Hello,

We run test benches for electronics and want a six-axis desktop collaborative arm, with its controller in the base, to carry probes and small grippers over circuit boards. Operators work beside it without a fence. We expect to take 2,000 a year.

It must carry 0.75 kg at the tool face. With the tool pointing straight down and its face at table height, it should reach 400 mm from the base's turning axis. We need every axis to turn at 120°/s, the tool to return to a point within ±0.2 mm, and base and tool each to turn at least 300° both ways. Nothing may hang outside the arm where it could sweep a board.

One person moves it between benches, so keep it under 8 kg. The base must fit in 180 by 135 mm and bolts to a table plate that we make to suit. The rooms are dry and clean; IP20 is enough. Our adapter gives 48 V and 5 A, and we plan for about 130 W in use.

Tools fit a face to ISO 9409-1-50-4-M6 and plug into an eight-pole M8 socket. The base needs two RJ45 ports and 16 inputs and 16 outputs at 24 V.

The arm must stop when it touches someone, take a two-channel emergency stop, and hold its position if the power fails. Its state should be visible from any side.

The maker builds small automation equipment. His plastics tools can carry two slides at most, and assembly and service are by hand with ordinary keys.

Regards

# The design

**Reach at table height**

The shoulder axis lies 167 mm above the table, and the tool face 65 mm from the fifth axis. With the tool down on the table, the wrist must therefore drop 102 mm below the shoulder. Links of 189 and 160 mm and a wrist of 101 mm give 101 + √(349² − 102²) = 435 mm in the arm's plane. The wrist runs 86 mm beside the base axis, which makes it 443 mm from that axis.

**Arms that pass each other**

If both arms lay in one plane, the forearm would fold into the upper arm and the tool could not come back toward the base. I set them side by side, with the upper arm beside the column and the forearm back over it. The elbow then has ±154°, though the controller must stop it earlier when the wrist would meet the upper arm.

A wrist with three axes through one point would crowd three drives, each 55 mm across, round that point, and usually need belts or bevel gears. An offset wrist lets each drive sit directly on its own axis.

**Two drive sizes, and why not one**

I budget 1.4 kg for the upper arm with the elbow drive, 1.1 kg for the forearm, 0.6 kg for each wrist link and 0.2 kg for the flange. Stretched level, the shoulder carries 9.81 × (1.4 × 0.15 + 1.1 × 0.31 + 0.6 × 0.37 + 1.55 × 0.45) = 14.4 N·m. The same sum gives 6.3 N·m at the elbow and about 1.7 N·m at the first wrist axis.

| Joints | Reducer, rated / peak | Motor |
|---|---|---|
| base, shoulder, elbow | size 17, 16 / 37 N·m | 50 mm, 60 W, 0.27 N·m |
| three wrist axes | size 11, 5 / 11 N·m | 38 mm, 20 W, 0.1 N·m |

The small drive fails at the elbow, since 6.3 N·m exceeds its rated 5. The large one everywhere fails too. Its bought gear, motor and brake weigh 305 g more, so three of them bring the arm to 8.1 kg and the shoulder to about 18 N·m, above its rated 16.

Full speed in a quarter second adds about 6 N·m at the shoulder, an estimate. The total of about 20.4 N·m is inside the reducer's peak. It asks 0.204 N·m of the motor before losses, so a gear efficiency below 0.76 would use the motor's short overload. That needs a test.

**Gears that return to the same point**

At 450 mm, ±0.2 mm is 0.44 mrad. A planetary gear with 5 arc minutes of play would lose 0.65 mm, so I take strain wave reducers at 100:1. At 2,000 rpm of the motor they give 120°/s. Their crossed roller bearings carry the next link, and their supplier must confirm the tilting moment. An optical code disc on each output measures the joint itself, and a magnet ring on the rotor serves the motor.

**A hole through every joint**

All wiring runs inside. A 10 mm tube turns with each output and keeps the harness off the fast rotor shaft. Its bore of 8.4 mm passes the harness plug, 6.5 by 4 mm and 7.6 mm across the corners, so harnesses are finished and tested before assembly.

One 3.4 mm harness of eight wires runs from driver to driver, with loops or long runs that take the twist. The flange's lead has an 11-turn coil with about 1 m free, so a full turn only winds it to 10 or 12 turns.

The rotor runs on two 6802 bearings between shoulders, with a selected shim behind the rear one. Motor housings and bearing plates are turned from 6061 bar, because their bearing and stator seats must share one axis. Shafts and tubes are turned stainless steel; shields and cable plates are stamped.

**Open castings under clipped covers**

Six housings at 2,000 a year suggest die casting in A380. A closed tubular arm would need a core that the die cannot withdraw. Each arm is therefore an open shell, 3.8 mm thick in the upper arm and 3 mm in the forearm, with a spine against bending and crossed ribs against twist. Seats and output faces are milled afterwards.

Six M4 screws on a 30 mm circle join each large output to its link. At 37 N·m each must hold 37 / 0.015 / 6 = 411 N by friction. At a coefficient of 0.15 that takes 2.7 kN of clamp, about 310 MPa in the thread.

The covers are 2 mm ABS mouldings on hidden hooks. A 3 mm slot in the seam takes a blade to free them. Only the hooks need slides, two to a mould. IP20 allows open slots, which four of the five covers have to let out the drives' heat.

**Base, supply and stops**

The base is a die casting on a 6 mm steel plate with four M6 threads for the table, 44 by 120 mm apart. Two boards stand inside, and their sockets face the rear. The six motors together are rated 240 W, all that the adapter gives, so the controller limits the sum.

Two transistors in series cut the motors' 48 V, each with its own stop contact. Every stop also removes the brake supply. A brake holds 0.4 N·m on the rotor, which is 40 N·m at the output, against at most 15.8 at the shoulder, wrist brakes included.

Contact is sensed from motor current. Torque sensors would do it more finely, but lengthen every joint. Moulded polycarbonate light rings round the neck and the last wrist show the state. The tool flange is turned from bar and milled.

**Joining and parting the arm**

Each drive is built on the bench, the last one but for its cable plate, then screwed into its link over a 3 mm dowel. The next link goes over it, the harness is drawn through, and the output screws go in from under the cover, or at the flange from the tool's side. A stepped pin sets each joint's zero.

Five driver boards are reached under covers and the first from below. Drives have bonded seats, so they are exchanged whole. In the shoulder and both wrists the next drive must come out first to make way for the key.

**Against the brief**

The model below still lacks the wrist brakes, the battery for freeing someone and the stronger rims called for here; all three must be in it before the arm is released.

- Payload 0.75 kg: within rated torque by estimate only. The shoulder carries 14.4 of 16 N·m stretched level, and about 14.7 with the tool tipped outward and the load's centre 50 mm beyond its face; wrist brakes, which also make the wrist 11 mm longer, add about 1.1 to either, and raise the gear efficiency needed without overload to about 0.8. That leaves 0.2 N·m, so the sum must be repeated with weighed links; motor overload to be tested.
- Reach 400 mm: met, 443 mm.
- Speed 120°/s: met by rating at base, shoulder and elbow, where 60 W at 0.27 N·m gives 127°/s. The wrist's 20 W at 0.1 N·m gives 115°/s, so the supplier must confirm 2,000 rpm at its lighter load, or a faster winding is needed. With all six heavily loaded at once, the controller's power limit slows them; the buyer must be asked about that.
- Repeatability ±0.2 mm: to be tested.
- Turn of base and tool 300°: met, 360° each way; life of the twisting leads to be tested.
- No outside cables: met along the arm; only the tool's own lead lies outside, at the flange. It could sweep a board, so it needs an angled plug and a tie to the tool.
- Mass under 8 kg: 7.2 kg as modelled, or about 7.4 with wrist brakes; battery, thicker rims and longer wrist housings must stay within the 0.56 kg that this leaves, to be weighed.
- Base 180 by 135 mm: met, 162 by 122 mm over key and screw heads; the battery must keep within the limit too.
- IP20: by design, to be tested.
- 48 V, 5 A: met under the controller's limit; 130 W in use to be tested.
- Tool face and M8 socket: met, four M6 on a 50 mm circle round a 31.5 mm recess, and eight poles, six of them wired.
- Network ports, inputs and outputs: all fitted; their circuits to be tested.
- Stop on contact and two-channel stop: both provided, to be tested. For work without a fence, contact forces must be measured against ISO/TS 15066.
- Hold on power failure: met at base, shoulder and elbow, missed at the wrist. Its three axes have no brakes, which saves about 80 g and 11 mm in each, and a full payload may sink slowly. Each must get a spring-applied brake; the room for it, and a brake supply for six, have to be worked out.
- State visible from any side: met, by full rings at neck and last wrist.
- Two slides, ordinary keys: met, but for the stepped pin that sets the zeros, which isn't drawn yet and must come with the arm.
- Yearly 2,000: usual for such tooling; whether it pays has to be worked out from quotes.

Other points stay open. The output encoders read one turn, so a joint moved while off waits for the operator to confirm its turn. A move of a whole turn would go unnoticed; the wrist brakes must prevent it. Freeing a trapped person by releasing the brakes needs the adapter plugged in. A battery at the base must feed brakes and drivers while a release key is held, even with the mains dead; its size and weight have to be worked out. Under a 150 N push at the tool, or the joints' peak torque if that comes first, I estimate small notches at the rims of shoulder and upper arm at 0.9 of yield; this needs a load test. Beside people that is too near, so the rims must be thickened there until the stress is at most two thirds of yield, about a quarter less, for a little more weight. Output switches, network circuit, read heads and resettable fuses must be checked against their data sheets before boards are ordered.

design.py (build123d, millimetres) builds the pieces and their assembly, and ends with product, the parts list, where each made piece names the folder of its shop programs. Its other words: bodies: what moves as one, the first standing still; joins: how the copies of a body hold; joints: a tree, each at 0 in the pose drawn; after: joints that move first; couples: gears, screws, belts and cables; cables: drawn only; order: each copy with the way it comes from, and how far; show: about six seconds of the product at work; stands: false if it is held, hung or bolted down; mounted: what a wall, door or bench holds; yearly: how many are made in a year; spec: the ratings, loads, sizes and flows of such a product; drives: what moves each axis; tools: tool points with their payload; unit: two parts of one bought reducer or screw. Part 1 of 3:

FILE: design.py
"""Six-axis desktop collaborative arm with its controller in the base."""
import math
from bisect import bisect
from functools import cache

from build123d import *


class Sizes:
    """A named set of sizes."""

    def __init__(self, **sizes):
        self.__dict__.update(sizes)


# ---- Axes
SHOULDER_HEIGHT, UPPER_LENGTH, FORE_LENGTH = 167, 189, 160
WRIST_OFFSET, WRIST_LENGTH, TOOL_LENGTH = 86, 101, 65
POSE = (0, -31, 89, 32, 90, 0)  # degrees from the arm stretched upright
RANGES = (360, 135, 154, 160, 173, 360)
SPEED, RATIO, PAYLOAD = 120, 100, 0.75

# ---- Walls and fits
WALL, COVER_WALL = 3, 2
DRAFT, STOCK = 1, 0.5  # draft in degrees; stock on cast faces that are machined
LEAN = math.tan(math.radians(DRAFT))
JOINT_GAP, SEAM = 0.3, 0.1  # between two links; between a link and its cover
PILOT_PLAY, PRESS, DOWEL_PRESS, BOND = 0.03, 0.01, 0.02, 0.05
SLIP = 0.02  # on the diameters of bonded bearing seats, within H7
FLAT_PLAY = 0.1  # across a rotor shaft's milled flats, which are bonded into bought hubs
SEAL_PRESS, LIP_PRESS, BUSH_PRESS = 0.25, 0.4, 0.5  # on the diameters of rubber pieces
LEAD_IN, BREAK = 0.5, 0.3  # chamfers at pilots, and on other turned edges
LINE_DEPTH, LINE_WIDTH = 0.2, 0.7  # styling lines on the covers
VENT_WIDTH, VENT_LAND = 1.2, 0.8
CLEAR = {2: 2.2, 2.5: 2.7, 3: 3.4, 4: 4.5}  # clearance holes by thread
PITCH = {2: 0.4, 2.5: 0.45, 3: 0.5, 4: 0.7, 6: 1, 8: 1, 12: 0.75}
DRILL_POINT, REAM_STOCK, REAM_ROOM = math.tan(math.radians(20)), 0.2, 0.6

# ---- The two joint drives; z = 0 on the link's seat, +z toward the output
SHAFT_LINE = dict(shaft_d=15, shaft_bore=11, bearing_d=24, tube_d=10, tube_bearing=4, cable_hole=12)  # passes the harness's plug
LARGE = Sizes(
    name="Large", gear_d=66, neck_d=53, output_d=42, pilot_d=48, height=28, bolt_circle=60,
    output_circle=30, output_screw=4, output_count=6, output_start=0, dowel_angle=30, clock_angle=330, master_d=4,
    can_d=53, stator_d=50, stator_bore=30, stator_length=16, brake_length=11, magnet_grip=3,
    post_circle=46, post_length=21, lead_radius=22, lead_hole=7, board_d=52, motor_pitch=2,
    guard_angle=0, guard_radius=22.5, guard_length=22,
    watts=60, torque=0.27, amps=3, rated=16, peak=37, **SHAFT_LINE)
SMALL = Sizes(
    name="Small", gear_d=55, neck_d=42, output_d=33, pilot_d=36, height=25, bolt_circle=49,
    output_circle=25, output_screw=3, output_count=4, output_start=45, dowel_angle=90, clock_angle=150, master_d=3,
    can_d=42, stator_d=38, stator_bore=25, stator_length=14, brake_length=0, magnet_grip=2.4,
    post_circle=35, post_length=9, lead_radius=17.5, lead_hole=5.5, board_d=42, motor_pitch=1.25,
    guard_angle=30, guard_radius=19.8, guard_length=10,
    watts=20, torque=0.1, amps=1, rated=5, peak=11, **SHAFT_LINE)
SIZE = (LARGE, LARGE, LARGE, SMALL, SMALL, SMALL)
MOTOR_FLANGE, GEAR_RING, PILOT_DEPTH, FLOOR, CAN_PLAY = 4, 14, 1.5, 4.5, 1.5
MOUNT_COUNT, TIE_ANGLE, TIE_SINK = 6, 30, 1.5
BEARING_WIDTH, RING_SHOULDER, BEARING_FRONT, STATOR_FRONT, PLATE_BACK, PLATE_FRONT = 5, 1.5, 3, -3, 1, 6.2
WAVE_BACK, SHAFT_FRONT, WAVE_FRONT, CUP_FLOOR, FLAT_DEPTH = 7, 11.5, 14.5, 15.5, 0.6
TUBE_WALL, TUBE_COLLAR, TUBE_PLAY, TUBE_SEAL, TAIL_RELIEF = 0.8, 1.5, 0.01, 2, 0.6
BRAKE_D, BRAKE_CIRCLE, BRAKE_HUB, BRAKE_HUB_FLATS, DISC_PLAY, SHIELD = 40, 34, 20.4, 17.5, 0.1, 0.8
POST_ANGLE, MOTOR_LEAD_ANGLE, BRAKE_LEAD_ANGLE, BRAKE_LEAD_RADIUS = 60, 90, 270, 18
LEAD_THICK, LEAD_WIDTH, LEAD_NOTCH, LEAD_LOOP, LEAD_PLUG = 1.1, 3.3, 2.5, 7, 5.7  # the flat leads of motor and brake
NOTCH_BACK, CHANNEL_WALL, GUARD_WALL, GUARD_LEG = 2.2, 0.5, 0.8, 1.5  # a lead's notch ends this far inside its middle; the nylon guards
BOARD, THIN_BOARD, BOARD_HOLE, HOLE_NOTCH, NOTCH_REACH = 1.6, 0.8, 12, 5, 9
# Encoders, with heights over the driver board: an optical code disc on the cable tube, and behind it the only magnet, on the rotor
DISC_D, DISC_FACE, DISC_THICK, TUBE_END = 26, 3, 0.6, 1
TRACK_RADIUS, READER_ANGLE, READER, READER_CARRIER, READER_CHIP = 10.7, 62, (6.5, 10), 0.6, (5, 0.9)  # 1.5 of air to the disc
MAGNET_D, MAGNET_FACE, MAGNET_THICK, MAGNET_LIP = 28, 4.2, 3.5, 0.7
DOWEL_D, DOWEL_SEAT, DOWEL_HOLE, OUTPUT_THREAD, POST_THREAD = 3, 5, 4, 8, 5
OUTPUT_DOWEL, SEAT_DOWEL = 8, 12
BUS_IN, BUS_OUT, PLUG_REACH, PLUG_HEIGHT, PLUG_WIDTH, PLUG_THICK = (-5, 12), (18, 0), 6.5, 2.9, 6.5, 4
HARNESS_D, BEND, BEND_END, TOOL_LEAD_D = 3.4, 10.5, 9, 2.4
SHIM, REAR_WALL, CORD, CORD_GROOVE, CORD_DEPTH, SHAFT_SEAL = 0.5, 1.5, 1, 1.3, 0.8, 3
PLATE_POST, CABLE_PLATE, CABLE_HUB, CABLE_ARM, PLATE_HOLE, TIE_WIDTH, BUSH_RIM = 6, 1.5, 16, 7.4, 11, 2.5, 2.5
PLATE_TOP, TIE_AT = BOARD + PLATE_POST + CABLE_PLATE, (9.8, BUS_OUT[1])
# P clips on the cable plates' posts, by joint and post, for the incoming harness and for the tool board's lead; their turns from outward
HARNESS_POSTS, LEAD_POST, CLIP_TURNS = [(1, 2), (4, 2), (5, 2)], (5, 1), (0, 0, 45, 180)
POST_CLIP_REACH, POST_CLIP_WIDTH, BAND = 6, 5, 0.5
COIL_R, COIL_TURNS, COIL_PITCH, COIL_FIRST, SLEEVE_LENGTH = 12.5, 11, 2.5, 3.5, 20  # that lead's coil, round a sleeve on the last plate
for drive in (LARGE, SMALL):
    drive.stator_back = STATOR_FRONT - drive.stator_length
    drive.wall = drive.stator_back - 1
    drive.back = drive.wall - BEARING_WIDTH - SHIM - REAR_WALL
    drive.shield = drive.back - drive.brake_length - SHIELD
    drive.post = drive.back if drive.brake_length else drive.shield
    drive.board = drive.post - drive.post_length
    drive.tail = drive.board + MAGNET_FACE + MAGNET_LIP + drive.tube_bearing
    drive.shield_d = BRAKE_D if drive.brake_length else drive.can_d
SEAT_DEPTH = (5.5, 4, 4, 12, 15, 19)  # of each drive's seat behind the face of its link
LEDGE = (6, 6, 6, 6, 6.7, 4.5)  # thickness of the seats
# Mastering: a stepped pin goes through a hole in each turning link into the reducer's dowel hole, with the first four joints at 0,
# the fifth at -160 and the sixth at -135 degrees. The holes' angles on the outputs
MASTER_ANGLE = (330, 150, 330, 150, 340, 135)

# ---- Base
BASE_LENGTH, BASE_WIDTH, BASE_DEPTH, BASE_HEIGHT, BASE_EDGE = 162, 115, 120, 52, 7
BASE_STRAIGHT = BASE_LENGTH - BASE_WIDTH
BASE_MIDDLE, BASE_BACK, BASE_SKIRT = -BASE_STRAIGHT / 2, BASE_WIDTH / 2 - BASE_DEPTH, 0.5
BLOCK_LENGTH, BLOCK_DEPTH, BLOCK_CORNER, BLOCK_EDGE = 120, 44, 7, 5.5
COLUMN_D, NECK_HEIGHT, NECK_BLEND, BASE_RING, RING_STEP, RING_WALL = 80, 103, 3, 7, 1.5, 2
KEY_HEIGHT, PANEL_LENGTH, PANEL_HEIGHT, PANEL_SINK = 24, 64, 18, 0.9
BUTTON_Y, BUTTON_D, LENS_Y, LENS_LENGTH, LENS_HEIGHT, KEY_WALL = -46.5, 12, -8.5, 29, 14, 3.8
BOSS_CIRCLE, BOSS_D, NOTCH_D, NOTCH_FLOOR = 104.6, 9, 7.5, 40.5
NOTCH_ANGLES, NOTCH_MOUTH, NOTCH_SILL = (30, 90, 150), 6, 46
BLIND_CIRCLE, BLIND_ANGLES, BLIND_DEPTH = 94, (220, 270, 320), 9
PLATE, PLATE_PLAY, SKIRT_WALL, SINK_D, SINK_DEPTH = 6, 0.5, 1.3, 9.2, 0.12
MOUNT_HOLES = [(x, BASE_MIDDLE + y) for x in (-22, 22) for y in (-60, 60)]  # M6 for the table clamps
RING_LEAD, RING_SLOT, RING_SLOT_END, NOTCH_HOLE = (0, -35.6), (6.5, 3), 90, 4.8
PANEL_SEAT, PANEL_SHEET, PANEL_WIDTH, PANEL_TOP, WINDOW_WIDTH = -61, 1.2, 106, 46, 90
SOCKET_FACE, SOCKET_PLAY = PANEL_SEAT - PANEL_SHEET - 0.3, 0.4  # the sockets stand through the panel
PANEL_SCREW_SPAN, PANEL_SCREW_HEIGHTS, JAMB = 99, (11, 39), 5
LOW_POST, HIGH_POST, BOARD_CORNER = 6, 15, 2
POWER_Z = PLATE + LOW_POST
CONTROL_Z = POWER_Z + BOARD + HIGH_POST
STACK_POSTS, CORNER_POST = [(-32, 15), (-32, -62), (36, 15), (-2, -62)], (36, -62)
POWER_OUTLINE = [(-59, -67), (41, -67), (41, 20), (-59, 20)]
CONTROL_OUTLINE = [(-59, -67), (3, -67), (3, -28), (46, -28), (46, 9), (41, 20), (-59, 20)]
STACK_AT, HARNESS_AT, BUTTON_SOCKET_AT, RING_SOCKET_AT = (-20, BASE_MIDDLE), (13, -57), (28, BUTTON_Y), (-6, -46)
STACK_ROWS, STACK_PITCH = 13, 2.54
BASE_CLIP = (20, -45, 42)  # the end of a boss under the ceiling
RESISTOR_AT, RESISTOR, RESISTOR_HOLE, RESISTOR_SOCKET_AT = (-5, 33), (21, 16, 5), 5.5, (22, 15)  # the braking resistor
# Sockets in the rear wall: board level, y, width, height, depth
SOCKETS = {
    "Supply socket": (POWER_Z, -59, 10, 11, 14), "Stop socket": (POWER_Z, -42, 12, 13, 13),
    "Output socket": (POWER_Z, -13, 34, 13, 13), "Encoder socket": (POWER_Z, 13, 12, 13, 13),
    "Input socket": (CONTROL_Z, 1, 34, 13, 13), "Network socket": (CONTROL_Z, -56, 16, 13.5, 21)}
NETWORK_PITCH, LAMP_X = 22, 44

# ---- Housings and covers. Each has z toward its cover. A rim is the edge between housing and cover from the side: x, z, radius.
# A line is half of a styling line: x, y, z. Vents: x of their centre, direction, count, pitch angle, inner radius, floor.
SHOULDER = Sizes(
    r=COLUMN_D / 2, wall=4, long=SHOULDER_HEIGHT - NECK_HEIGHT - BASE_RING, short=46, floor=35, dome=3, crease=5.5, hood=-24,
    rim=[(-65, -24), (-7, -24, 7), (-4, 0.5, 7), (38, 0.5, 7), (39.5, 60), (85, 60)],
    latches=[(16, 32, 0.5)], vents=[(0, 180, 15, 5.2, 36.3, 15.5)],
    lines=[[(21, 0.5, 39), (21, 12, 38), (21, 20, 34), (19.5, 24, 32), (14, 25.5, 31), (1, 27, 29), (-9, 29.5, 27), (-19, 27, 27),
        (-26, 19, 29), (-30.5, 9, 31), (-31.5, 0.5, 31)],
           [(27.5, 0.5, 40), (27.5, 15, 37), (27.5, 27, 29), (27, 33, 22), (22, 36, 17), (6, 36.5, 16), (-12, 35, 15), (-24, 30.5, 12.5),
               (-34, 20, 12), (-39, 8, 12), (-39.5, 0.5, 12)]])
# Rows of an arm: x, half width, crown, widest line, keel.
UPPER = Sizes(
    length=UPPER_LENGTH, far=3, level=26, joint=2, wall=3.8, clip=(97, 0, 62), rib_top=60, rib_angle=39, rib_vault=(29.2, 38),
    rows=[(0, 40, 76, 40, 27), (24, 38.5, 75.5, 40, 27), (52, 35.5, 74, 40, 27), (95, 32.5, 73, 40, 27), (135, 31, 75, 41, 27),
        (166, 34, 78, 43, 30), (UPPER_LENGTH, 37, 79.5, 45, 30)],
    rim=[(-65, 13), (-2, 13, 7), (2, 41, 14), (45, 40, 60), (148, 40, 60), (184, 45, 9), (190, 23, 7), (250, 23)],
    latches=[(60, 26.5, 40), (134, 22.5, 40)], vents=[(0, 180, 19, 5, 35.8, 46), (UPPER_LENGTH, 0, 9, 5.5, 30, 59)],
    lines=[[(3, 15, 74), (-1, 19, 72), (-6, 27, 66), (-9, 31, 61), (-12, 32, 58), (-16, 29, 60), (-19, 26, 61), (-19, 22, 65),
        (-16, 18, 69), (-11, 14, 72), (-3, 12, 74), (16, 12, 73), (45, 13, 71), (80, 13, 70),
        (125, 13, 72), (168, 13, 75), (195, 14, 75),
            (209, 18, 68), (215, 21, 58), (211, 28, 51), (199, 34, 52), (186, 32, 61), (172, 29, 63), (147, 27, 60), (98, 28, 58),
            (49, 31, 58), (11, 35, 55), (-3, 38, 49), (-12, 37, 43),
            (-22, 33, 41), (-32, 23, 41), (-38, 10, 41), (-39, 0.5, 41)]])
FORE = Sizes(
    length=FORE_LENGTH, far=8, level=30, joint=3, wall=WALL, clip=(81, 0, 64), rib_top=62, rib_angle=42, rib_vault=(25.9, 44),
    rows=[(0, 37, 82, 47, 30), (22, 36, 81, 47, 30), (48, 33, 79, 46, 31), (85, 29, 77, 46, 32), (112, 28, 76, 46, 33),
        (138, 31, 76, 45, 33), (FORE_LENGTH, 33, 76, 43, 33)],
    rim=[(-60, 22), (0, 22, 7), (7, 48, 9), (36, 46, 60), (126, 46, 60), (153, 47, 12), (159, 23, 7), (220, 23)],
    latches=[(50, 24.5, 46), (111, 21.5, 46)], vents=[(FORE_LENGTH, 0, 19, 5.8, 25, 59)],
    lines=[[(164, 25, 64), (171, 20, 67), (168, 14, 72), (158, 11, 74), (145, 11, 74), (120, 12, 73), (91, 13, 73), (45, 13, 77),
        (4, 12, 80), (-14, 12, 77), (-24, 15, 70), (-26, 20, 62),
            (-21, 28, 56), (-11, 34, 53), (-1, 34, 59), (16, 31, 63), (36, 30, 62), (75, 26, 60), (111, 24, 61), (135, 26, 61),
            (162, 30, 56), (176, 26, 55), (187, 15, 55), (190.5, 0.5, 55)]])
ARM_BLEND, CROWN_FULLNESS, BELLY_FULLNESS = 18, 2.1, 3
RIB, RIB_DRAFT, RIB_REACH, SPINE_START, NODE_D, NODE_CORE, VAULT_FLARE = 2.8, 0.6, 60, 21, 15, 8, 8
GUSSET_FACE, GUSSET_LENGTH = 33.6, 12  # in the shoulder
CLIP_BOSS, CLIP_THREAD, CLIP_REACH, CLIP_FOOT = 6, 6, 8, 1.6
WRIST_ONE = Sizes(
    r=33, wall=WALL, long=51, short=WRIST_OFFSET - SHOULDER.short - UPPER.far + FORE.far, floor=29.3, dome=2.6, crease=3, hood=-19,
    rim=[(-58, -19), (-3, -19, 4), (-1, 0.5, 4), (31, 0.5, 6), (32.5, 55), (80, 55)],
    latches=[(15, 25, 0.5)], vents=[(0, 180, 11, 6, 29.8, 9)],
    lines=[[(19, 0.5, 33), (19, 12, 31), (18.5, 21, 25), (15, 24, 22), (2, 25, 21), (-10, 24.5, 20), (-19, 18, 22), (-23, 9, 24),
        (-24, 0.5, 24)],
           [(23.5, 0.5, 33), (23.5, 14, 30), (23, 25, 21), (19, 30, 13), (4, 31, 11), (-12, 29.5, 9), (-24, 22, 6), (-31, 10, 6),
               (-32.5, 0.5, 6)]])
WRIST_TWO = Sizes(
    r=33.2, branch=WRIST_LENGTH - WRIST_ONE.long, nose=41, top=64, edge=11, crease=11, hood=-13,
    rim=[(-58, -13), (-2, -13, 6), (1, 46, 8), (80, 46)], latches=[(14, 21.5, 46)], vents=[],
    lines=[[(-33, 0.5, 10), (-28, 17, 10), (-17, 28, 10), (-10, 31, 12), (-7.5, 32, 19), (-7, 32, 35), (-6, 32, 45), (-2, 32, 50),
        (6, 32, 51), (20, 26, 51), (30, 12, 51), (32.5, 0.5, 51)]])
HEAD_FLOOR, HEAD_POST, HEAD_WEB = 10, 7.6, 6.6  # from the fifth output to its screws' seats; their posts and webs
SHORT_LEG_STEP, LIP_HEIGHT, LIP_PLAY, SPOT_FACE = 0.3, 2.5, 0.25, {3: 6.4, 4: 8}
# Cover hooks and the ledges that they catch under
HOOK_WIDTH, HOOK_THICK, HOOK_BARB, HOOK_NOSE, CATCH, PAD_WIDTH = 6, 1.4, 1, 3.6, 2.5, 9
CATCH_CUTTER, CATCH_HEIGHT, CATCH_DEPTH, CATCH_RUN = 12, 4, 1.5, 1.5
# At each hook a lug on the housing backs the cover's flank, and two ribs in the cover stop on the lug's ends
LUG_WIDTH, LUG_HEIGHT, LUG_FACE, STOP_RIB = 8.6, 4, HOOK_BARB + 0.6, 1.2
PRY_WIDTH, PRY_DEPTH = 3, 1  # a blade through this slot in the seam frees the hook

# ---- Tool flange, to ISO 9409-1-50-4-M6
WRIST_RING, WRIST_STEP = 4, 1
FLANGE_LENGTH = TOOL_LENGTH - WRIST_TWO.nose - WRIST_RING
FLANGE_D, FACE_D, FLANGE_STEP, GROOVE_D, GROOVE_WIDTH = 65, 63, 13.5, 61.4, 1.3
RECESS_D, RECESS_DEPTH, TOOL_CIRCLE, TOOL_THREAD_DEPTH, PIN_D, PIN_DEPTH = 31.5, 6, 50, 8, 6, 6.2
SMALL_CIRCLE, SMALL_THREAD_DEPTH = 55, 5
FLANGE_GRIP, LEAD_GRIP_X, LEAD_GRIP_D, LEAD_LEVEL = 6, -12.5, 9, 3 * TOOL_LEAD_D
CHANNEL_MIDDLE, CHANNEL_LENGTH, CHANNEL_WIDTH, CHANNEL_FLOOR = -1, 54, 6.5, 10
CONNECTOR_STUB, CONNECTOR_THREAD, TOOL_LEAD_X = 6, 7.5, 24
CONNECTOR_Z, CONNECTOR_SEAT, CONNECTOR_D, CONNECTOR_REACH = 7, 31.5, 12, 8
TOOL_BOARD, TOOL_BOARD_CIRCLE, TOOL_BOARD_ANGLE, TOOL_BOARD_THREAD, TOOL_SPACER, TOOL_BUS_X = (61, 44), 51, 30, 5, 0.5, -25
RING_BOARD = (75.4, 66.8)

# ---- Where the drives' seats and outputs lie in the links that carry and that follow them
FLIP = Rot(180, 0, 0)
SEAT_IN_LINK = (
    Pos(0, 0, NECK_HEIGHT + RING_STEP - SEAT_DEPTH[0]) * Rot(0, 0, 90),
    Pos(0, 0, SEAT_DEPTH[1] - SHOULDER.short) * FLIP,
    Pos(UPPER_LENGTH, 0, UPPER.far + SEAT_DEPTH[2]) * FLIP,
    Pos(FORE_LENGTH, 0, FORE.far + SEAT_DEPTH[3]) * FLIP,
    Pos(WRIST_ONE.long - SEAT_DEPTH[4], 0, 0) * Rot(0, 90, 0) * Rot(0, 0, SMALL.guard_angle),
    Pos(0, 0, SEAT_DEPTH[5] - WRIST_STEP - WRIST_TWO.nose) * FLIP * Rot(0, 0, SMALL.guard_angle))
REACH = [d.height - depth for d, depth in zip(SIZE, SEAT_DEPTH)]  # of each output past its joint's seam
REACH[0] -= BASE_RING - RING_STEP
REACH[5] -= WRIST_RING - WRIST_STEP
OUTPUT_IN_LINK = (
    Pos(SHOULDER.long - REACH[0], 0, 0) * Rot(0, -90, 0),
    Pos(0, 0, REACH[1]),
    Pos(0, 0, REACH[2]),
    Pos(0, 0, REACH[3] - WRIST_ONE.short),
    Pos(WRIST_TWO.branch - REACH[4], 0, 0) * Rot(0, -90, 0),
    Pos(0, 0, REACH[5]))
# The tilted plane of the base's front wall at the keys: x along the wall, z outward
KEY_PLANE = Plane((BASE_WIDTH / 2 - LEAN * (KEY_HEIGHT - BASE_SKIRT), 0, KEY_HEIGHT), (0, 1, 0), (1, 0, LEAN))


# ======== Plain features
def outline(*points):
    """A face in the XZ plane through (x, z) points; x is the radius of a round piece."""
    return Face(Wire.make_polygon([(x, 0, z) for x, z in points]))


def turned(*points):
    return Solid.revolve(outline(*points), 360, Axis.Z)


def rod(d, z0, z1):
    return Solid.make_cylinder(d / 2, abs(z1 - z0), Plane.XY.offset(min(z0, z1)))


def cone(d, z0, z1, draft=DRAFT):
    """d across at z0, narrowing toward z1."""
    return turned((0, z0), (d / 2, z0), (d / 2 - abs(z1 - z0) * math.tan(math.radians(draft)), z1), (0, z1))


def slab(x0, x1, y0, y1, z0, z1, draft=0):
    """A block with these sides at z0, narrowing toward z1."""
    step = abs(z1 - z0) * math.tan(math.radians(draft))
    corners = lambda s, z: Wire.make_polygon([(x0 + s, y0 + s, z), (x1 - s, y0 + s, z), (x1 - s, y1 - s, z), (x0 + s, y1 - s, z)])
    low, high = corners(0, z0), corners(step, z1)
    sides = [Face(Wire.make_polygon([a @ 0, a @ 1, b @ 1, b @ 0])) for a, b in zip(low.edges(), high.edges())]
    return Solid(Shell([Face(low), Face(high), *sides])).fix()


def hexagon(flats, z0, z1):
    r = flats / math.sqrt(3)
    return Solid.extrude(Face(Wire.make_polygon([(*polar(r, 60 * k + 30), z0) for k in range(6)])), (0, 0, z1 - z0))


def polar(r, angle):
    return r * math.cos(math.radians(angle)), r * math.sin(math.radians(angle))


def pattern(circle, count, start=0):
    return [polar(circle / 2, start + 360 * k / count) for k in range(count)]


def drill_depth(thread, depth):
    return depth + 3 * PITCH[thread]


def blind_thread(thread, depth):
    """A tapped hole from z = 0 downward, with its core hole and the drill's point."""
    core, deep = (thread - PITCH[thread]) / 2, drill_depth(thread, depth)
    return turned((0, 1), (thread / 2, 1), (thread / 2, -depth), (core, -depth), (core, -deep), (0, -deep - core * DRILL_POINT))


def reamed_hole(d, depth):
    """A blind dowel hole from z = 0 downward, with the drilled hole's end below it."""
    core, deep = (d - REAM_STOCK) / 2, depth + REAM_ROOM
    return turned((0, 1), (d / 2, 1), (d / 2, -depth), (core, -depth), (core, -deep), (0, -deep - core * DRILL_POINT))


def mount_holes(d):
    return pattern(d.bolt_circle, MOUNT_COUNT)


def tie_holes(d):
    return pattern(d.bolt_circle, 2, TIE_ANGLE)


def post_holes(d):
    return pattern(d.post_circle, 3, POST_ANGLE)


def output_holes(d):
    return pattern(d.output_circle, d.output_count, d.output_start)


def dowel_hole(d):
    return polar(d.output_circle / 2, d.dowel_angle)


def clock_hole(d):
    return polar(d.bolt_circle / 2, d.clock_angle)


def master_hole(joint):
    return polar(SIZE[joint].bolt_circle / 2, MASTER_ANGLE[joint])


def lead_sides(d):
    """The edges of a driver board, -y and +y, round which the motor's and the brake's leads come up."""
    return (-1, 1) if d.brake_length else (-1,)


def lead_socket_at(d, side):
    return -LEAD_LOOP, side * (d.lead_radius - 2)


BRAKE_HOLES = pattern(BRAKE_CIRCLE, 3, POST_ANGLE)


# ======== Sculpted skins. A form tells how far a point lies outside a surface; a skin is lofted through its sections.
def faired(rows):
    """The row at any x, on curves through the given rows that never overshoot them and end level."""
    xs = [r[0] for r in rows]
    rates = [[(v - u) / (b[0] - a[0]) for u, v in zip(a, b)] for a, b in zip(rows, rows[1:])]
    level = [0] * len(rows[0])
    slopes = [level, *([2 * p * q / (p + q) if p * q > 0 else 0 for p, q in zip(a, b)] for a, b in zip(rates, rates[1:])), level]

    def row(x):
        x = min(max(x, xs[0]), xs[-1])
        k = min(bisect(xs, x), len(xs) - 1) - 1
        h = xs[k + 1] - xs[k]
        t = (x - xs[k]) / h
        wa, wp, wb, wq = (1 + 2 * t) * (1 - t) ** 2, t * (1 - t) ** 2 * h, t * t * (3 - 2 * t), t * t * (t - 1) * h
        return [wa * a + wp * p + wb * b + wq * q for a, b, p, q in zip(rows[k], rows[k + 1], slopes[k], slopes[k + 1])][1:]
    return row


def full(a, b, n):
    """A quarter section: n = 2 is an ellipse, more is fuller."""
    return (max(a, 0) ** n + max(b, 0) ** n) ** (1 / n)


def ease(t):
    t = min(max(t, 0), 1)
    return t * t * (3 - 2 * t)


def arm_form(arm, side, wall=0):
    """Two barrels blended into a waisted beam. side 1 has the cover's crown and draft, -1 the casting's belly and draft."""
    row, top = faired(arm.rows), max(r[1] for r in arm.rim) + 3

    def outside(x, y, z):
        half, crown, widest, keel = row(x)
        grow = -wall - side * LEAN * (z - arm.level)
        half += grow
        across = math.hypot(x - min(max(x, 0), arm.length), y) / half
        spring, crown = (widest, crown) if side > 0 else (top, top + 32)
        if z > spring:
            return (full(across, (z - spring) / (crown - wall - spring), CROWN_FULLNESS) - 1) * half
        widest, keel = (widest, keel) if side < 0 else (arm.far + 26, arm.far + 12)
        beam = (full(across, (widest - z) / (widest - keel - wall), BELLY_FULLNESS) - 1) * half
        along, r = (x, arm.rows[0][1]) if x < arm.length / 2 else (arm.length - x, arm.rows[-1][1])
        barrel = math.hypot(along, y) - r - grow
        blend = ARM_BLEND * ease(along / r) * ease((widest - z) / 12) + 1e-6
        return min(beam, barrel) - max(blend - abs(beam - barrel), 0) ** 2 / (4 * blend)
    return outside


def elbow_form(elbow, wall=0):
    """Two barrels, along +x and -z, that meet in a dome; it leans in toward +z for draft."""
    def outside(x, y, z):
        off = full(-x, z * (1 - LEAN), elbow.dome) if x < 0 or z > 0 else min(x, -z)
        return math.hypot(off, y) - elbow.r + wall + LEAN * z + SEAM
    return outside


def head_form(x, y, z):
    """The upright wall of the last wrist cap."""
    return math.hypot(x, y) - WRIST_TWO.r - 0.3 + 0.6 * LEAN * (z - WRIST_TWO.hood)


def cover_form(link, wall=0):
    if link is WRIST_TWO:
        return lambda x, y, z: head_form(x, y, z) + wall
    return arm_form(link, 1, wall) if link in (UPPER, FORE) else elbow_form(link, wall)


def pierce(form, start, way):
    """Where a ray from inside leaves the form."""
    at = lambda s: [p + s * w for p, w in zip(start, way)]
    near, far = 0, 4
    while form(*at(far)) < 0:
        near, far = far, far + 4
    for _ in range(12):
        middle = (near + far) / 2
        near, far = (middle, far) if form(*at(middle)) < 0 else (near, middle)
    return at((near + far) / 2)


def section(form, x, z, angle, count=48):
    """The half outline on the +y side of the cut through (x, z) at this angle to the x axis."""
    u, v = polar(1, angle)
    a, b = pierce(form, (x, 0, z), (u, 0, v)), pierce(form, (x, 0, z), (-u, 0, -v))
    middle = [(p + q) / 2 for p, q in zip(a, b)]
    long, wide = math.dist(a, b) / 2, pierce(form, middle, (0, 1, 0))[1]
    rays = [(-long * c, wide * s) for c, s in (polar(1, 180 * k / count) for k in range(1, count))]
    return [b, *(pierce(form, middle, [w / math.hypot(c, s) for w in (c * u, s, c * v)]) for c, s in rays), a]


def lofted(sections):
    """One smooth solid through half sections and their mirror images."""
    half = Face.make_surface_from_array_of_points(sections, tol=0.03, min_deg=3, max_deg=3)
    ends = [min(half.edges(), key=lambda e: (e @ 0.5 - Vector(s[len(s) // 2])).length) for s in (sections[0], sections[-1])]
    return Solid(Shell([half, half.mirror(Plane.XZ), *(Face(Wire([e, e.mirror(Plane.XZ)])) for e in ends)])).fix()


@cache
def arm_skin(arm, side, wall=0, count=120):
    """Sections lie level in each barrel, fan up round its end and stand upright along the beam."""
    form, sections = arm_form(arm, side, wall), []
    for k in range(count + 1):
        first, t = 2 * k <= count, 2 * min(k, count - k) / count
        r, z0 = (arm.rows[0][1], JOINT_GAP - STOCK) if first else (arm.rows[-1][1], arm.far - STOCK)
        turn = min(t / 0.78, 1)
        angle = 90 * (0.35 * ease(turn) + 0.65 * math.sin(turn * math.pi / 2) ** 1.6)
        pivot = r + 14 + (arm.length / 2 - r - 14) * t ** 3
        ray = [(x if first else arm.length - x, 0, z)
            for x, z in ((pivot - c, z0 + s) for c, s in (polar(s, angle) for s in range(10, 90, 2)))]
        x, _, z = min(ray, key=lambda p: form(*p))
        sections.append(section(form, x, z, 180 - angle if first else angle))
    return lofted(sections)


@cache
def cap_skin(elbow, wall=0, count=60):
    """Sections fan from the short barrel over the dome to the long one."""
    form, pivot = elbow_form(elbow, wall), elbow.r + 14
    rays = [(polar(pivot, 90 * k / count), 180 - 90 * k / count) for k in range(count + 1)]
    return lofted([section(form, pivot - pivot * c / max(c, s), pivot * s / max(c, s) - pivot, angle) for (c, s), angle in rays])


def styling_lines(form, lines):
    """V grooves along each line and its mirror image, laid onto the form."""
    grooves = []
    for line in lines:
        path = Edge.make_spline(line)
        count, spots = round(path.length / 2.5), []
        for k in range(count + 1):
            p = path @ (k / count)
            for _ in range(4):
                rise = Vector(*((form(*(p + h)) - form(*(p - h))) / 0.1
                    for h in (Vector(0.05, 0, 0), Vector(0, 0.05, 0), Vector(0, 0, 0.05))))
                p -= rise * (form(*p) / rise.length ** 2)
            spots.append((p, rise.normalized(), rise.cross(path % (k / count)).normalized()))
        rails = [Edge.make_spline([p + n * up + side * across for p, n, side in spots], parameters=list(range(count + 1)))
                 for up, across in ((-LINE_DEPTH, 0), (LINE_DEPTH, LINE_WIDTH), (LINE_DEPTH, -LINE_WIDTH))]
        flanks = [Face.make_surface_from_curves(a, b) for a, b in zip(rails, rails[1:] + rails[:1])]
        groove = Solid(Shell([*flanks, *(Face(Wire.make_polygon([r @ t for r in rails])) for t in (0, 1))])).fix()
        grooves += [groove, groove.mirror(Plane.XZ)]
    return grooves


@cache
def beyond_rim(link, way, gap=0):
    """All that lies above (way 1) or below (way -1) a link's rim, which is raised by gap."""
    with BuildPart() as room:
        with BuildSketch(Plane.XZ) as side:
            Polygon((link.rim[0][0], -75), (link.rim[-1][0], -75), *(r[:2] for r in link.rim[::-1]), align=None)
            for x, z, radius in (r for r in link.rim if len(r) == 3):
                fillet(side.vertices().sort_by_distance((x, z, 0))[0], radius)
            if gap:
                offset(amount=gap, kind=Kind.INTERSECTION)
            if way > 0:
                below = side.sketch_local
                Polygon((link.rim[0][0], -75), (link.rim[-1][0], -75), (link.rim[-1][0], 110), (link.rim[0][0], 110), align=None,
                    mode=Mode.REPLACE)
                add(below, mode=Mode.SUBTRACT)
        extrude(amount=65, both=True)
    return room.part


# ======== Features that the links share
def both_sides(link, feature):
    """A feature drawn at the origin, facing +y, at each of a link's latches on both flanks."""
    return [feature.moved(Pos(x, side * y, z) * Rot(0, 0, 90 - 90 * side)) for x, y, z in link.latches for side in (1, -1)]


def hook():
    """A tongue that hangs from the cover's crown; its barb catches under the housing's ledge."""
    neck, inner, tip = -0.15, -0.15 - HOOK_THICK, -CATCH - SEAM - HOOK_NOSE
    rise, back = 0.6 * LEAN * 45, -CATCH - SEAM
    side = [(inner, tip), (inner + 1, tip), (HOOK_BARB, back - 0.9),
        (HOOK_BARB, back), (neck, back), (neck, SEAM), (HOOK_BARB, SEAM), (HOOK_BARB + rise, 45), (inner - rise - 0.1, 45)]
    blade = Solid.extrude(Face(Wire.make_polygon([(-HOOK_WIDTH, y, z) for y, z in side])), (2 * HOOK_WIDTH, 0, 0))
    return blade & slab(-HOOK_WIDTH / 2, HOOK_WIDTH / 2, -5, 5, tip - 1, 46, -0.6)


def latch_pad(depth):
    return slab(-PAD_WIDTH / 2, PAD_WIDTH / 2, 0, 12, 1, -depth, -DRAFT)


def lugs(link):
    """They rise from the latch pads to just inside the cover's wall, and lean in with it."""
    form, half, blocks = cover_form(link, COVER_WALL + LIP_PLAY), LUG_WIDTH / 2, []
    for x, y, z in link.latches:
        wall = lambda along, up: Vector(pierce(form, (x + along, y, z + up), (0, 1, 0)))
        first, last, top = wall(-half, 0), wall(half, 0), wall(0, LUG_HEIGHT)
        top.Y += (first.Y + last.Y) / 2 - wall(0, 0).Y - LUG_HEIGHT * LEAN
        block = slab(x - half, x + half, y + LUG_FACE, y + 12, z - 0.5, z + LUG_HEIGHT, DRAFT)
        blocks.append(block.split(Plane(first, z_dir=(last - first).cross(top - first))))
    return [*blocks, *(block.mirror(Plane.XZ) for block in blocks)]


def pry_slots(link):
    return both_sides(link, slab(-PRY_WIDTH / 2, PRY_WIDTH / 2, -1, 14, -PRY_DEPTH, LUG_HEIGHT + 1, -2 * DRAFT))


def stop_ribs(link):
    near = LUG_WIDTH / 2 + LIP_PLAY
    return [rib for x in (near, -near - STOP_RIB) for rib in both_sides(link, slab(x, x + STOP_RIB, LUG_FACE, 14, SEAM + 0.3, 30, -0.5))]


def catch_notch():
    """What a disc cutter takes from under the ledge."""
    with BuildPart() as notch:
        with BuildSketch(Plane.XY.offset(-CATCH)):
            with Locations((0, CATCH_DEPTH - CATCH_CUTTER / 2)):
                SlotCenterToCenter(2 * CATCH_RUN, CATCH_CUTTER)
        extrude(amount=-CATCH_HEIGHT)
    return notch.part


def vent_places(link):
    return [(Pos(x, 0, 0) * Rot(0, 0, way + pitch * (k - (count - 1) / 2)), inner, floor)
            for x, way, count, pitch, inner, floor in link.vents for k in range(count)]


def vents(link):
    return [slab(inner, inner + 8, -VENT_WIDTH / 2, VENT_WIDTH / 2, floor, floor + 16, -DRAFT).moved(place)
            for place, inner, floor in vent_places(link)]


def vent_reliefs(elbow):
    """Inside a cap, they end the wall behind each vent in a land."""
    height = lambda place, r: pierce(elbow_form(elbow, COVER_WALL), tuple((place * Pos(r, 0, 0)).position), (0, 0, 1))[2]
    return [slab(inner - 3, inner + 0.3, -VENT_WIDTH / 2, VENT_WIDTH / 2, floor + 0.2, height(place, inner - VENT_LAND), DRAFT).moved(place)
            for place, inner, floor in vent_places(elbow)]


def lip(link, bottom):
    """The wall that locates a cap's hood from inside."""
    r, top = link.r - COVER_WALL - LIP_PLAY, link.hood + LIP_HEIGHT
    return turned((r - 2.2, bottom), (r, bottom), (r, top), (r - 1.9, top)) & slab(-50, -12, -50, 50, bottom - 1, top + 1, DRAFT)


def seat_core(joint, extra=0):
    """The cored bore for a drive, with stock on its seat."""
    d, depth = SIZE[joint], SEAT_DEPTH[joint] + STOCK + extra
    bore, seat, end = (d.can_d + CAN_PLAY) / 2 - 0.3, d.gear_d / 2 - 0.3, -LEDGE[joint] - 1.2
    return turned((0, end), (bore - 0.3, end), (bore, STOCK), (seat - LEAN * depth, STOCK), (seat, depth),
        (0, depth)).moved(SEAT_IN_LINK[joint])


def seat_cuts(joint):
    """The machined face, pilot bore, seat, threads and dowel hole for a drive."""
    d, depth = SIZE[joint], SEAT_DEPTH[joint]
    r, face, can, end = (d.gear_d + PILOT_PLAY) / 2, d.gear_d / 2 + 9, (d.can_d + CAN_PLAY) / 2, -LEDGE[joint] - 1.2
    bore = turned((0, end), (can, end), (can, 0), (r, 0), (r, depth - LEAD_IN), (r + LEAD_IN, depth), (face, depth), (face, depth + 2),
        (0, depth + 2))
    holes = [*(rod(3, 1, end).moved(Pos(x, y)) for x, y in mount_holes(d)), rod(DOWEL_D, 1, end).moved(Pos(*clock_hole(d)))]
    return [c.moved(SEAT_IN_LINK[joint]) for c in (bore, *holes)]


def output_core(joint, r, slope, extra=0):
    """The cored pocket that covers a drive's gear: r at its mouth, with a slope of that width up to its floor."""
    d, mouth = SIZE[joint], JOINT_GAP - STOCK - REACH[joint] - extra
    knee, pilot = -PILOT_DEPTH - min(slope, 5.5), d.output_d / 2 - STOCK
    return turned((0, mouth), (r + LEAN * extra, mouth), (r - LEAN * (knee - mouth - extra), knee), (r - slope, -PILOT_DEPTH),
        (pilot, -PILOT_DEPTH), (pilot - 0.1, -STOCK), (0, -STOCK)).moved(OUTPUT_IN_LINK[joint])


def output_cuts(joint, floor=FLOOR, spot=0):
    """The machined face, pilot recess, screw, dowel, mastering and cable holes where a link sits on a drive's output."""
    d, seam = SIZE[joint], JOINT_GAP - REACH[joint]
    r, edge = (d.output_d + PILOT_PLAY) / 2, -PILOT_DEPTH
    cuts = [rod(d.gear_d + 18, seam, seam - 2),
            turned((0, edge - 1), (r + LEAD_IN, edge - 1), (r + LEAD_IN, edge), (r, edge + LEAD_IN), (r, 0), (0, 0)),
            rod(d.cable_hole, -1, floor + 3),
            rod(DOWEL_D, -1, floor + 4).moved(Pos(*dowel_hole(d))),
            rod(d.master_d, edge - 6, floor + 3).moved(Pos(*master_hole(joint)))]
    for x, y in output_holes(d):
        cuts.append(rod(CLEAR[d.output_screw], -1, floor + 3).moved(Pos(x, y)))
        if spot:
            cuts.append(rod(SPOT_FACE[d.output_screw], floor, floor + spot).moved(Pos(x, y)))
    if spot:
        cuts.append(rod(d.cable_hole + BUSH_RIM + 0.5, floor, floor + 3))
    return [c.moved(OUTPUT_IN_LINK[joint]) for c in cuts]


# ======== Arms
def arm_ribs(arm):
    """A spine against bending, and against twist a cross with a cored node at each pair of latches."""
    rib = lambda x0, x1: slab(x0, x1, -RIB / 2, RIB / 2, arm.rib_top, 10, -RIB_DRAFT)
    ramp = Plane((SPINE_START, 0, REACH[arm.joint - 1] + FLOOR), z_dir=(1, 0, -1))
    spine = rib(SPINE_START - 1, arm.length - arm.rows[-1][1] + 2.5).split(ramp)
    with BuildPart() as ribs:
        add(spine)
        for x, _, _ in arm.latches:
            with Locations(*(Pos(x, 0, 0) * Rot(0, 0, side * arm.rib_angle) for side in (1, -1))):
                add(rib(-RIB_REACH, RIB_REACH))
            with Locations((x, 0, 0)):
                add(cone(NODE_D, arm.rib_top, 10, -RIB_DRAFT))
                add(cone(NODE_CORE, arm.rib_top + 1, 9, 2 * RIB_DRAFT), mode=Mode.SUBTRACT)
    return ribs.part


@cache
def arm_hollow(arm):
    """All that an arm's casting lacks on its cover side."""
    near, far = (row[1] - COVER_WALL - LIP_PLAY for row in (arm.rows[0], arm.rows[-1]))
    hub, ledge = REACH[arm.joint - 1] + FLOOR, arm.far + SEAT_DEPTH[arm.joint] + LEDGE[arm.joint]
    (x, y, top), (r, spring), ribs = arm.clip, arm.rib_vault, arm_ribs(arm)
    vault = turned((0, 0), (r + VAULT_FLARE, 0), (r, RIB_REACH), (r, arm.length), (0, arm.length))  # keeps the ribs clear of the cover
    with BuildPart() as hollow:
        add(arm_skin(arm, -1, arm.wall))
        for feature in (ribs, *both_sides(arm, latch_pad(16))):
            add(feature, mode=Mode.SUBTRACT)
        add(beyond_rim(arm, 1) - (ribs & vault.moved(Pos(0, 0, spring) * Rot(0, 90, 0))))
        revolve(outline((0, -1), (near + 0.3, -1), (near - 0.1, hub - 8), (near - 7, hub), (0, hub)), Axis.Z, mode=Mode.SUBTRACT)
        with Locations((arm.length, 0, 0)):
            add(cone(2 * far + 2 * LEAN * (ledge + 1), -1, ledge), mode=Mode.SUBTRACT)
        with Locations((x, y, 0)):
            add(cone(CLIP_BOSS, top, 20, -RIB_DRAFT), mode=Mode.SUBTRACT)
        add(lugs(arm), mode=Mode.SUBTRACT)
        add(pry_slots(arm))
    return hollow.part


def arm_cores(arm, extra=0):
    r = min(arm.rows[0][1] - 2.9, 35)
    return [output_core(arm.joint - 1, r, r - 27.5, extra), seat_core(arm.joint, extra)]


def arm_housing(arm):
    with BuildPart() as part:
        add(arm_skin(arm, -1))
        add(arm_hollow(arm), mode=Mode.SUBTRACT)
        for cut in (*arm_cores(arm, 1), *output_cuts(arm.joint - 1), *seat_cuts(arm.joint), *both_sides(arm, catch_notch())):
            add(cut, mode=Mode.SUBTRACT)
        with Locations(arm.clip):
            add(blind_thread(3, CLIP_THREAD), mode=Mode.SUBTRACT)
    return part.part


def make_upper_arm():
    return arm_housing(UPPER)


def make_forearm():
    return arm_housing(FORE)


# ======== Shoulder and wrists
def crease_edges(part):
    return [e for e in part.edges() if e.geom_type == GeomType.BSPLINE]


@cache
def elbow_skin(elbow):
    """The long barrel along +x and the short one along -z, with their blended crease and the stock on their ends."""
    takes_long = elbow is SHOULDER
    with BuildPart() as part:
        with BuildSketch(Plane.YZ.offset(-elbow.r - 5)):
            Circle(elbow.r)
        extrude(amount=elbow.r + 5 + elbow.long + STOCK - JOINT_GAP * takes_long)
        with BuildSketch(Plane.XY.rotated((0, 0, 180))):
            Circle(elbow.r - SHORT_LEG_STEP)
        extrude(amount=-elbow.short - STOCK + JOINT_GAP * (not takes_long))
        fillet(crease_edges(part), elbow.crease)
        add(slab(-60, elbow.rim[1][0] / 2, -60, 60, 60, -elbow.short - 5) - rod(2 * (elbow.r - SHORT_LEG_STEP), 61, -70),
            mode=Mode.SUBTRACT)
    return part.part


def shoulder_gussets():
    """Inside the cap, they lead the flanks into the wall that sits on the first drive."""
    toe = SHOULDER.floor - GUSSET_LENGTH
    web = slab(toe - 3, SHOULDER.floor + 1, GUSSET_FACE, 45, GUSSET_LENGTH + 2, -25, -RIB_DRAFT)
    gusset = web.split(Plane((toe, 0, 0), z_dir=(1, 0, -1)))
    return [gusset, gusset.mirror(Plane.XZ)]


@cache
def elbow_hollow(elbow):
    """All that the casting lacks on its cap side."""
    bottom = SEAT_DEPTH[1] + LEDGE[1] - elbow.short if elbow is SHOULDER else REACH[3] + FLOOR - elbow.short
    behind = Solid.extrude(outline((elbow.floor - 50 * LEAN, -50), (70, -50), (70, 50),
        (elbow.floor + 50 * LEAN, 50)).moved(Pos(0, -50, 0)), (0, 100, 0))
    along = Rot(0, 90, 0)
    with BuildPart() as hollow:
        add(cone(2 * (elbow.r - elbow.wall), 3, bottom))
        add(rod(2 * (elbow.r - elbow.wall) - 1, 2, elbow.floor + 3).moved(along))
        for feature in (behind, rod(4 * elbow.r, bottom, bottom - 10), *both_sides(elbow, latch_pad(40))):
            add(feature, mode=Mode.SUBTRACT)
        add(beyond_rim(elbow, 1))
        for feature in (behind, *(shoulder_gussets() if elbow is SHOULDER else [])):
            add(feature & rod(2 * (elbow.r - COVER_WALL - LIP_PLAY - 0.2), 0, 60).moved(along), mode=Mode.SUBTRACT)
        add([lip(elbow, bottom - 1), *lugs(elbow)], mode=Mode.SUBTRACT)
        add(pry_slots(elbow))
    return hollow.part


def elbow_cores(elbow, extra=0):
    """For the long barrel and for the short one."""
    r = elbow.r - elbow.wall
    return [output_core(0, r, 3, extra), seat_core(1, extra)] if elbow is SHOULDER else [seat_core(4, extra),
            output_core(3, r - SHORT_LEG_STEP, 2, extra)]


def make_shoulder_housing():
    with BuildPart() as part:
        add(elbow_skin(SHOULDER))
        for cut in (elbow_hollow(SHOULDER), *elbow_cores(SHOULDER, 1), *output_cuts(0, spot=3), *seat_cuts(1),
                *both_sides(SHOULDER, catch_notch())):
            add(cut, mode=Mode.SUBTRACT)
    return part.part


def make_first_wrist_housing():
    with BuildPart() as part:
        add(elbow_skin(WRIST_ONE))
        for cut in (elbow_hollow(WRIST_ONE), *elbow_cores(WRIST_ONE, 1), *output_cuts(3), *seat_cuts(4),
                *both_sides(WRIST_ONE, catch_notch())):
            add(cut, mode=Mode.SUBTRACT)
    return part.part


@cache
def head_skin():
    """The last wrist housing's barrel along z and its branch along +x."""
    w = WRIST_TWO
    with BuildPart() as part:
        with BuildSketch(Plane.XY.rotated((0, 0, 180)).offset(-w.nose - WRIST_STEP - STOCK)):
            Circle(w.r)
        extrude(amount=w.nose + w.top)
        with BuildSketch(Plane.YZ):
            Circle(WRIST_ONE.r - 0.2)
        extrude(amount=w.branch - JOINT_GAP + STOCK)
        fillet(crease_edges(part), w.crease - 3)
    return part.part


@cache
def head_hollow():
    w, bottom = WRIST_TWO, SEAT_DEPTH[5] + LEDGE[5] - WRIST_STEP - WRIST_TWO.nose
    with BuildPart() as hollow:
        add(cone(2 * (w.r - WALL) + 0.6, w.rim[-1][1] + 2, bottom, 0.7))
        for pad in both_sides(w, latch_pad(70)):
            add(pad, mode=Mode.SUBTRACT)
        add(beyond_rim(w, 1))
        add([lip(w, bottom - 1), *lugs(w)], mode=Mode.SUBTRACT)
        add(pry_slots(w))
    return hollow.part

def head_cores(extra=0):
    """The branch is cored down to the barrel's wall, round the pilot ring, the posts for screws and dowel and the mastering hole's web."""
    w, face = WRIST_TWO, WRIST_TWO.branch - REACH[4]
    with BuildPart() as core:
        with Locations(OUTPUT_IN_LINK[4]):
            add(cone(2 * (WRIST_ONE.r - WALL + LEAN * extra), JOINT_GAP - STOCK - REACH[4] - extra, face - 5))
            add(turned((SMALL.output_d / 2 - STOCK, -PILOT_DEPTH), (SMALL.output_d / 2 + 2.2, -PILOT_DEPTH), (SMALL.output_d / 2 + 2.7, 20),
                (SMALL.output_d / 2 - STOCK - 0.5, 20)), mode=Mode.SUBTRACT)
        for x, y in (*output_holes(SMALL), *(polar(SMALL.output_circle / 2 + 0.3, SMALL.dowel_angle + 22.5 * k) for k in (-1, 0, 1))):
            with Locations(OUTPUT_IN_LINK[4] * Pos(x, y)):
                add(cone(HEAD_POST, -STOCK, 20, -DRAFT), mode=Mode.SUBTRACT)
        webs = [SMALL.output_start + 90 * k for k in range(SMALL.output_count)] + [SMALL.dowel_angle + 22.5 * k for k in (-1, 0, 1)]
        with Locations(*(OUTPUT_IN_LINK[4] * Rot(0, 0, angle) for angle in webs)):
            add(slab(SMALL.output_circle / 2, SMALL.output_d / 2, -HEAD_WEB / 2, HEAD_WEB / 2, -STOCK, 20, -DRAFT), mode=Mode.SUBTRACT)
        with Locations(OUTPUT_IN_LINK[4] * Rot(0, 0, MASTER_ANGLE[4])):
            add(slab(SMALL.output_d / 2 + 1, w.r, -HEAD_WEB / 2, HEAD_WEB / 2, -PILOT_DEPTH, 20, -DRAFT), mode=Mode.SUBTRACT)
        add(rod(2 * w.r - 0.6, -60, 60), mode=Mode.SUBTRACT)
    return [core.part, seat_core(5, extra)]


def ring_step(r, z, way):
    """The rebate that centres a light ring."""
    return turned((r - RING_WALL, z), (r + 3, z), (r + 3, z + 3 * way), (r - RING_WALL, z + 3 * way))


def make_second_wrist_housing():
    with BuildPart() as part:
        add(head_skin())
        for cut in (head_hollow(), *head_cores(1), *output_cuts(4, HEAD_FLOOR, 2 * WRIST_TWO.r), *seat_cuts(5),
                ring_step(WRIST_TWO.r, -WRIST_TWO.nose, -1), *both_sides(WRIST_TWO, catch_notch())):
            add(cut, mode=Mode.SUBTRACT)
    return part.part


# ======== Covers
def head_cap_skin(wall=0):
    w = WRIST_TWO
    with BuildPart() as part:
        with BuildSketch(Plane.XZ) as side:
            corner = (-head_form(0, 0, w.top - wall) - wall, w.top - wall)
            Polygon((0, w.hood - 5), (-head_form(0, 0, w.hood - 5) - wall, w.hood - 5), corner, (0, w.top - wall), align=None)
            fillet(side.vertices().sort_by_distance((*corner, 0))[0], w.edge - wall)
        revolve(axis=Axis.Z)
    return part.part


def cover_skin(link, wall=0):
    return head_cap_skin(wall) if link is WRIST_TWO else arm_skin(link, 1, wall) if link in (UPPER, FORE) else cap_skin(link, wall)


@cache
def cover_outside(link):
    """A cover's skin with its styling lines."""
    return cover_skin(link).cut(*styling_lines(cover_form(link), link.lines))


@cache
def cover_hollow(link):
    """All that a cover lacks on its inner side."""
    with BuildPart() as hollow:
        add(cover_skin(link, COVER_WALL))
        add(beyond_rim(link, -1, SEAM))
        add([*both_sides(link, hook()), *stop_ribs(link)], mode=Mode.SUBTRACT)
        if link in (SHOULDER, WRIST_ONE):
            add(vent_reliefs(link))
    return hollow.part


def cover(link):
    with BuildPart() as part:
        add(cover_outside(link))
        add(cover_hollow(link), mode=Mode.SUBTRACT)
        if link.vents:
            add(vents(link), mode=Mode.SUBTRACT)
    return part.part


def make_shoulder_cap():
    return cover(SHOULDER)


def make_upper_arm_cover():
    return cover(UPPER)


def make_forearm_cover():
    return cover(FORE)


def make_first_wrist_cap():
    return cover(WRIST_ONE)


def make_second_wrist_cap():
    return cover(WRIST_TWO)


# ======== Base
def base_box(wall=0):
    """The rounded box and its socket block, wall inside the skin."""
    bottom = BASE_SKIRT - bool(wall)
    with BuildPart() as box:
        with BuildSketch(Plane.XY.offset(bottom)):
            with Locations((0, BASE_MIDDLE)):
                SlotOverall(BASE_LENGTH - 2 * wall, BASE_WIDTH - 2 * wall, rotation=90)
        extrude(amount=BASE_HEIGHT - wall - bottom, taper=DRAFT)
        fillet(box.edges().group_by(Axis.Z)[-1], BASE_EDGE - wall)
    with BuildPart() as block:
        with BuildSketch(Plane.XY.offset(bottom)):
            with Locations((BASE_BACK + BLOCK_DEPTH / 2, BASE_MIDDLE)):
                RectangleRounded(BLOCK_DEPTH - 2 * wall, BLOCK_LENGTH - 2 * wall, BLOCK_CORNER - wall)
        extrude(amount=BASE_HEIGHT - wall - bottom, taper=DRAFT)
        fillet(block.edges().group_by(Axis.Z)[-1], BLOCK_EDGE - wall)
        add(box.part)
    return block.part


NOTCHES = [polar(BOSS_CIRCLE / 2, angle) for angle in NOTCH_ANGLES]
BLIND_BOSSES = [(x, y - BASE_STRAIGHT) for x, y in (polar(BLIND_CIRCLE / 2, angle) for angle in BLIND_ANGLES)]
PANEL_SCREWS = [(BASE_MIDDLE + side * PANEL_SCREW_SPAN / 2, z) for side in (1, -1) for z in PANEL_SCREW_HEIGHTS]


def base_plan(inset):
    with BuildSketch() as plan:
        with Locations((0, BASE_MIDDLE)):
            SlotOverall(BASE_LENGTH - 2 * inset, BASE_WIDTH - 2 * inset, rotation=90)
        with Locations((BASE_BACK + BLOCK_DEPTH / 2, BASE_MIDDLE)):
            RectangleRounded(BLOCK_DEPTH - 2 * inset, BLOCK_LENGTH - 2 * inset, BLOCK_CORNER - inset)
    return plan.face()


@cache
def base_skin():
    top, r = NECK_HEIGHT + RING_STEP + STOCK, COLUMN_D / 2
    foot = r + LEAN * (NECK_HEIGHT - BASE_HEIGHT)
    with BuildPart() as part:
        add(base_box())
        with BuildSketch(Plane.XZ) as neck:
            Polygon((0, BASE_HEIGHT - 1), (foot + 5, BASE_HEIGHT - 1), (foot + 5, BASE_HEIGHT), (foot, BASE_HEIGHT),
                (r - LEAN * (top - NECK_HEIGHT), top), (0, top), align=None)
            fillet(neck.vertices().sort_by_distance((foot, BASE_HEIGHT, 0))[0], NECK_BLEND)
        revolve(axis=Axis.Z)
    return part.part


@cache
def base_hollow():
    """The room for the boards and the first drive, with bosses, their ribs and the pad behind the keys."""
    ceiling, ledge = BASE_HEIGHT - WALL, NECK_HEIGHT + RING_STEP - SEAT_DEPTH[0] - LEDGE[0]
    r = COLUMN_D / 2 - WALL + 0.3
    with BuildPart() as hollow:
        add(base_box(WALL))
        revolve(outline((0, ceiling - 1), (r + 3.5, ceiling - 1), (r + 0.7, ceiling + 2), (r, ledge), (0, ledge)), Axis.Z)
        with Locations(*NOTCHES, *BLIND_BOSSES):
            add(cone(BOSS_D, PLATE - 1, ceiling + 1, -0.6), mode=Mode.SUBTRACT)
        with Locations(BASE_CLIP[:2]):
            add(cone(CLIP_BOSS, BASE_CLIP[2], ceiling + 1, -2 * DRAFT), mode=Mode.SUBTRACT)
        with Locations(*(Pos(*boss) * Rot(0, 0, angle) for boss, angle in zip([*BLIND_BOSSES, NOTCHES[-1]], [*BLIND_ANGLES, 90]))):
            add(slab(0, BOSS_D, -RIB / 2, RIB / 2, PLATE - 1, ceiling + 1, -0.6), mode=Mode.SUBTRACT)
        add(slab(BASE_BACK, PANEL_SEAT + JAMB, BASE_MIDDLE - BLOCK_LENGTH / 2, BASE_MIDDLE + BLOCK_LENGTH / 2, PLATE - 1, ceiling + 1,
            -0.6), mode=Mode.SUBTRACT)
        extrude(base_plan(SKIRT_WALL).moved(Pos(0, 0, -1)), PLATE + 1, taper=DRAFT)
        with Locations(KEY_PLANE):
            add(slab(BASE_MIDDLE - 34, BASE_MIDDLE + 34, -10, 30, -KEY_WALL, 2), mode=Mode.SUBTRACT)
    return hollow.part


def obround(length, height, x, z0, z1, draft=0):
    with BuildPart() as part:
        with BuildSketch(Plane.XY.offset(z0)):
            with Locations((x, 0)):
                SlotOverall(length, height)
        extrude(amount=z1 - z0, taper=-draft)
    return part.part


def key_windows(reach=3):
    """The sunk oblong in the front wall, with the holes for power button and indicator lens."""
    inside = -KEY_WALL - 1
    cuts = [obround(PANEL_LENGTH, PANEL_HEIGHT, BASE_MIDDLE, -PANEL_SINK, reach, 5),
        obround(LENS_LENGTH - 3, LENS_HEIGHT - 3, LENS_Y, inside, 0, 2), cone(BUTTON_D + 0.2, inside, 0, -2).moved(Pos(BUTTON_Y, 0))]
    return [c.moved(KEY_PLANE.location) for c in cuts]


def socket_window(reach=4):
    """The seat for the socket panel and the window behind it."""
    back = Plane((PANEL_SEAT, BASE_MIDDLE, 0), (0, 1, 0), (1, 0, 0)).location
    return [slab(-PANEL_WIDTH / 2 - 0.3, PANEL_WIDTH / 2 + 0.3, -3, PANEL_TOP + 0.3, 0, -reach, -3).moved(back),
            slab(-WINDOW_WIDTH / 2, WINDOW_WIDTH / 2, -2, PANEL_TOP - 1.5, -0.5, JAMB + 1.5, 3).moved(back)]


def notch_mouths():
    """Two of the screw notches break through the edge."""
    mouth = slab(0, BOSS_D, -NOTCH_MOUTH / 2, NOTCH_MOUTH / 2, NOTCH_SILL, BASE_HEIGHT + 1, -2)
    return [mouth.moved(Pos(*notch) * Rot(0, 0, angle)) for notch, angle in zip(NOTCHES[:2], NOTCH_ANGLES)]


def make_base_housing():
    with BuildPart() as part:
        add(base_skin())
        for cut in (base_hollow(), seat_core(0, 1), *key_windows(), *socket_window(), *notch_mouths(), *seat_cuts(0),
                ring_step(COLUMN_D / 2, NECK_HEIGHT, 1)):
            add(cut, mode=Mode.SUBTRACT)
        with Locations(*NOTCHES):
            add([rod(NOTCH_D, NOTCH_FLOOR, BASE_HEIGHT + 1), rod(NOTCH_HOLE, PLATE - 1, NOTCH_FLOOR)], mode=Mode.SUBTRACT)
        with Locations(*(Pos(x, y, PLATE) * FLIP for x, y in BLIND_BOSSES)):
            add(blind_thread(4, BLIND_DEPTH), mode=Mode.SUBTRACT)
        with Locations(Pos(*BASE_CLIP) * FLIP):
            add(blind_thread(3, CLIP_THREAD), mode=Mode.SUBTRACT)
        with Locations(*(Pos(PANEL_SEAT, y, z) * Rot(0, -90, 0) for y, z in PANEL_SCREWS)):
            add(rod(3, 1, -JAMB - 1), mode=Mode.SUBTRACT)
        with Locations(RING_LEAD):  # lets the ring board's plug through
            add(obround(*RING_SLOT, 0, RING_SLOT_END, NECK_HEIGHT + 3), mode=Mode.SUBTRACT)
    return part.part


def plate_threads():
    return [(4, p) for p in NOTCHES] + [(6, p) for p in MOUNT_HOLES] + [(3, p) for p in (*STACK_POSTS, CORNER_POST, RESISTOR_AT)]


def make_bottom_plate():
    with BuildPart() as part:
        extrude(base_plan(SKIRT_WALL + PLATE_PLAY), PLATE)
        for thread, spot in plate_threads():
            with Locations(spot):
                add(rod(thread, 0, PLATE), mode=Mode.SUBTRACT)
        with Locations(*BLIND_BOSSES):
            add(turned((0, 0), (SINK_D / 2, 0), (CLEAR[4] / 2, (SINK_D - CLEAR[4]) / 2), (CLEAR[4] / 2, PLATE), (0, PLATE)),
                mode=Mode.SUBTRACT)
    return part.part


def socket_places():
    """Name, y and the height of its board's top face, for each socket in the rear wall."""
    return [(name, y + NETWORK_PITCH * k, level + BOARD) for name, (level, y, *_) in SOCKETS.items()
            for k in range(2 if name == "Network socket" else 1)]
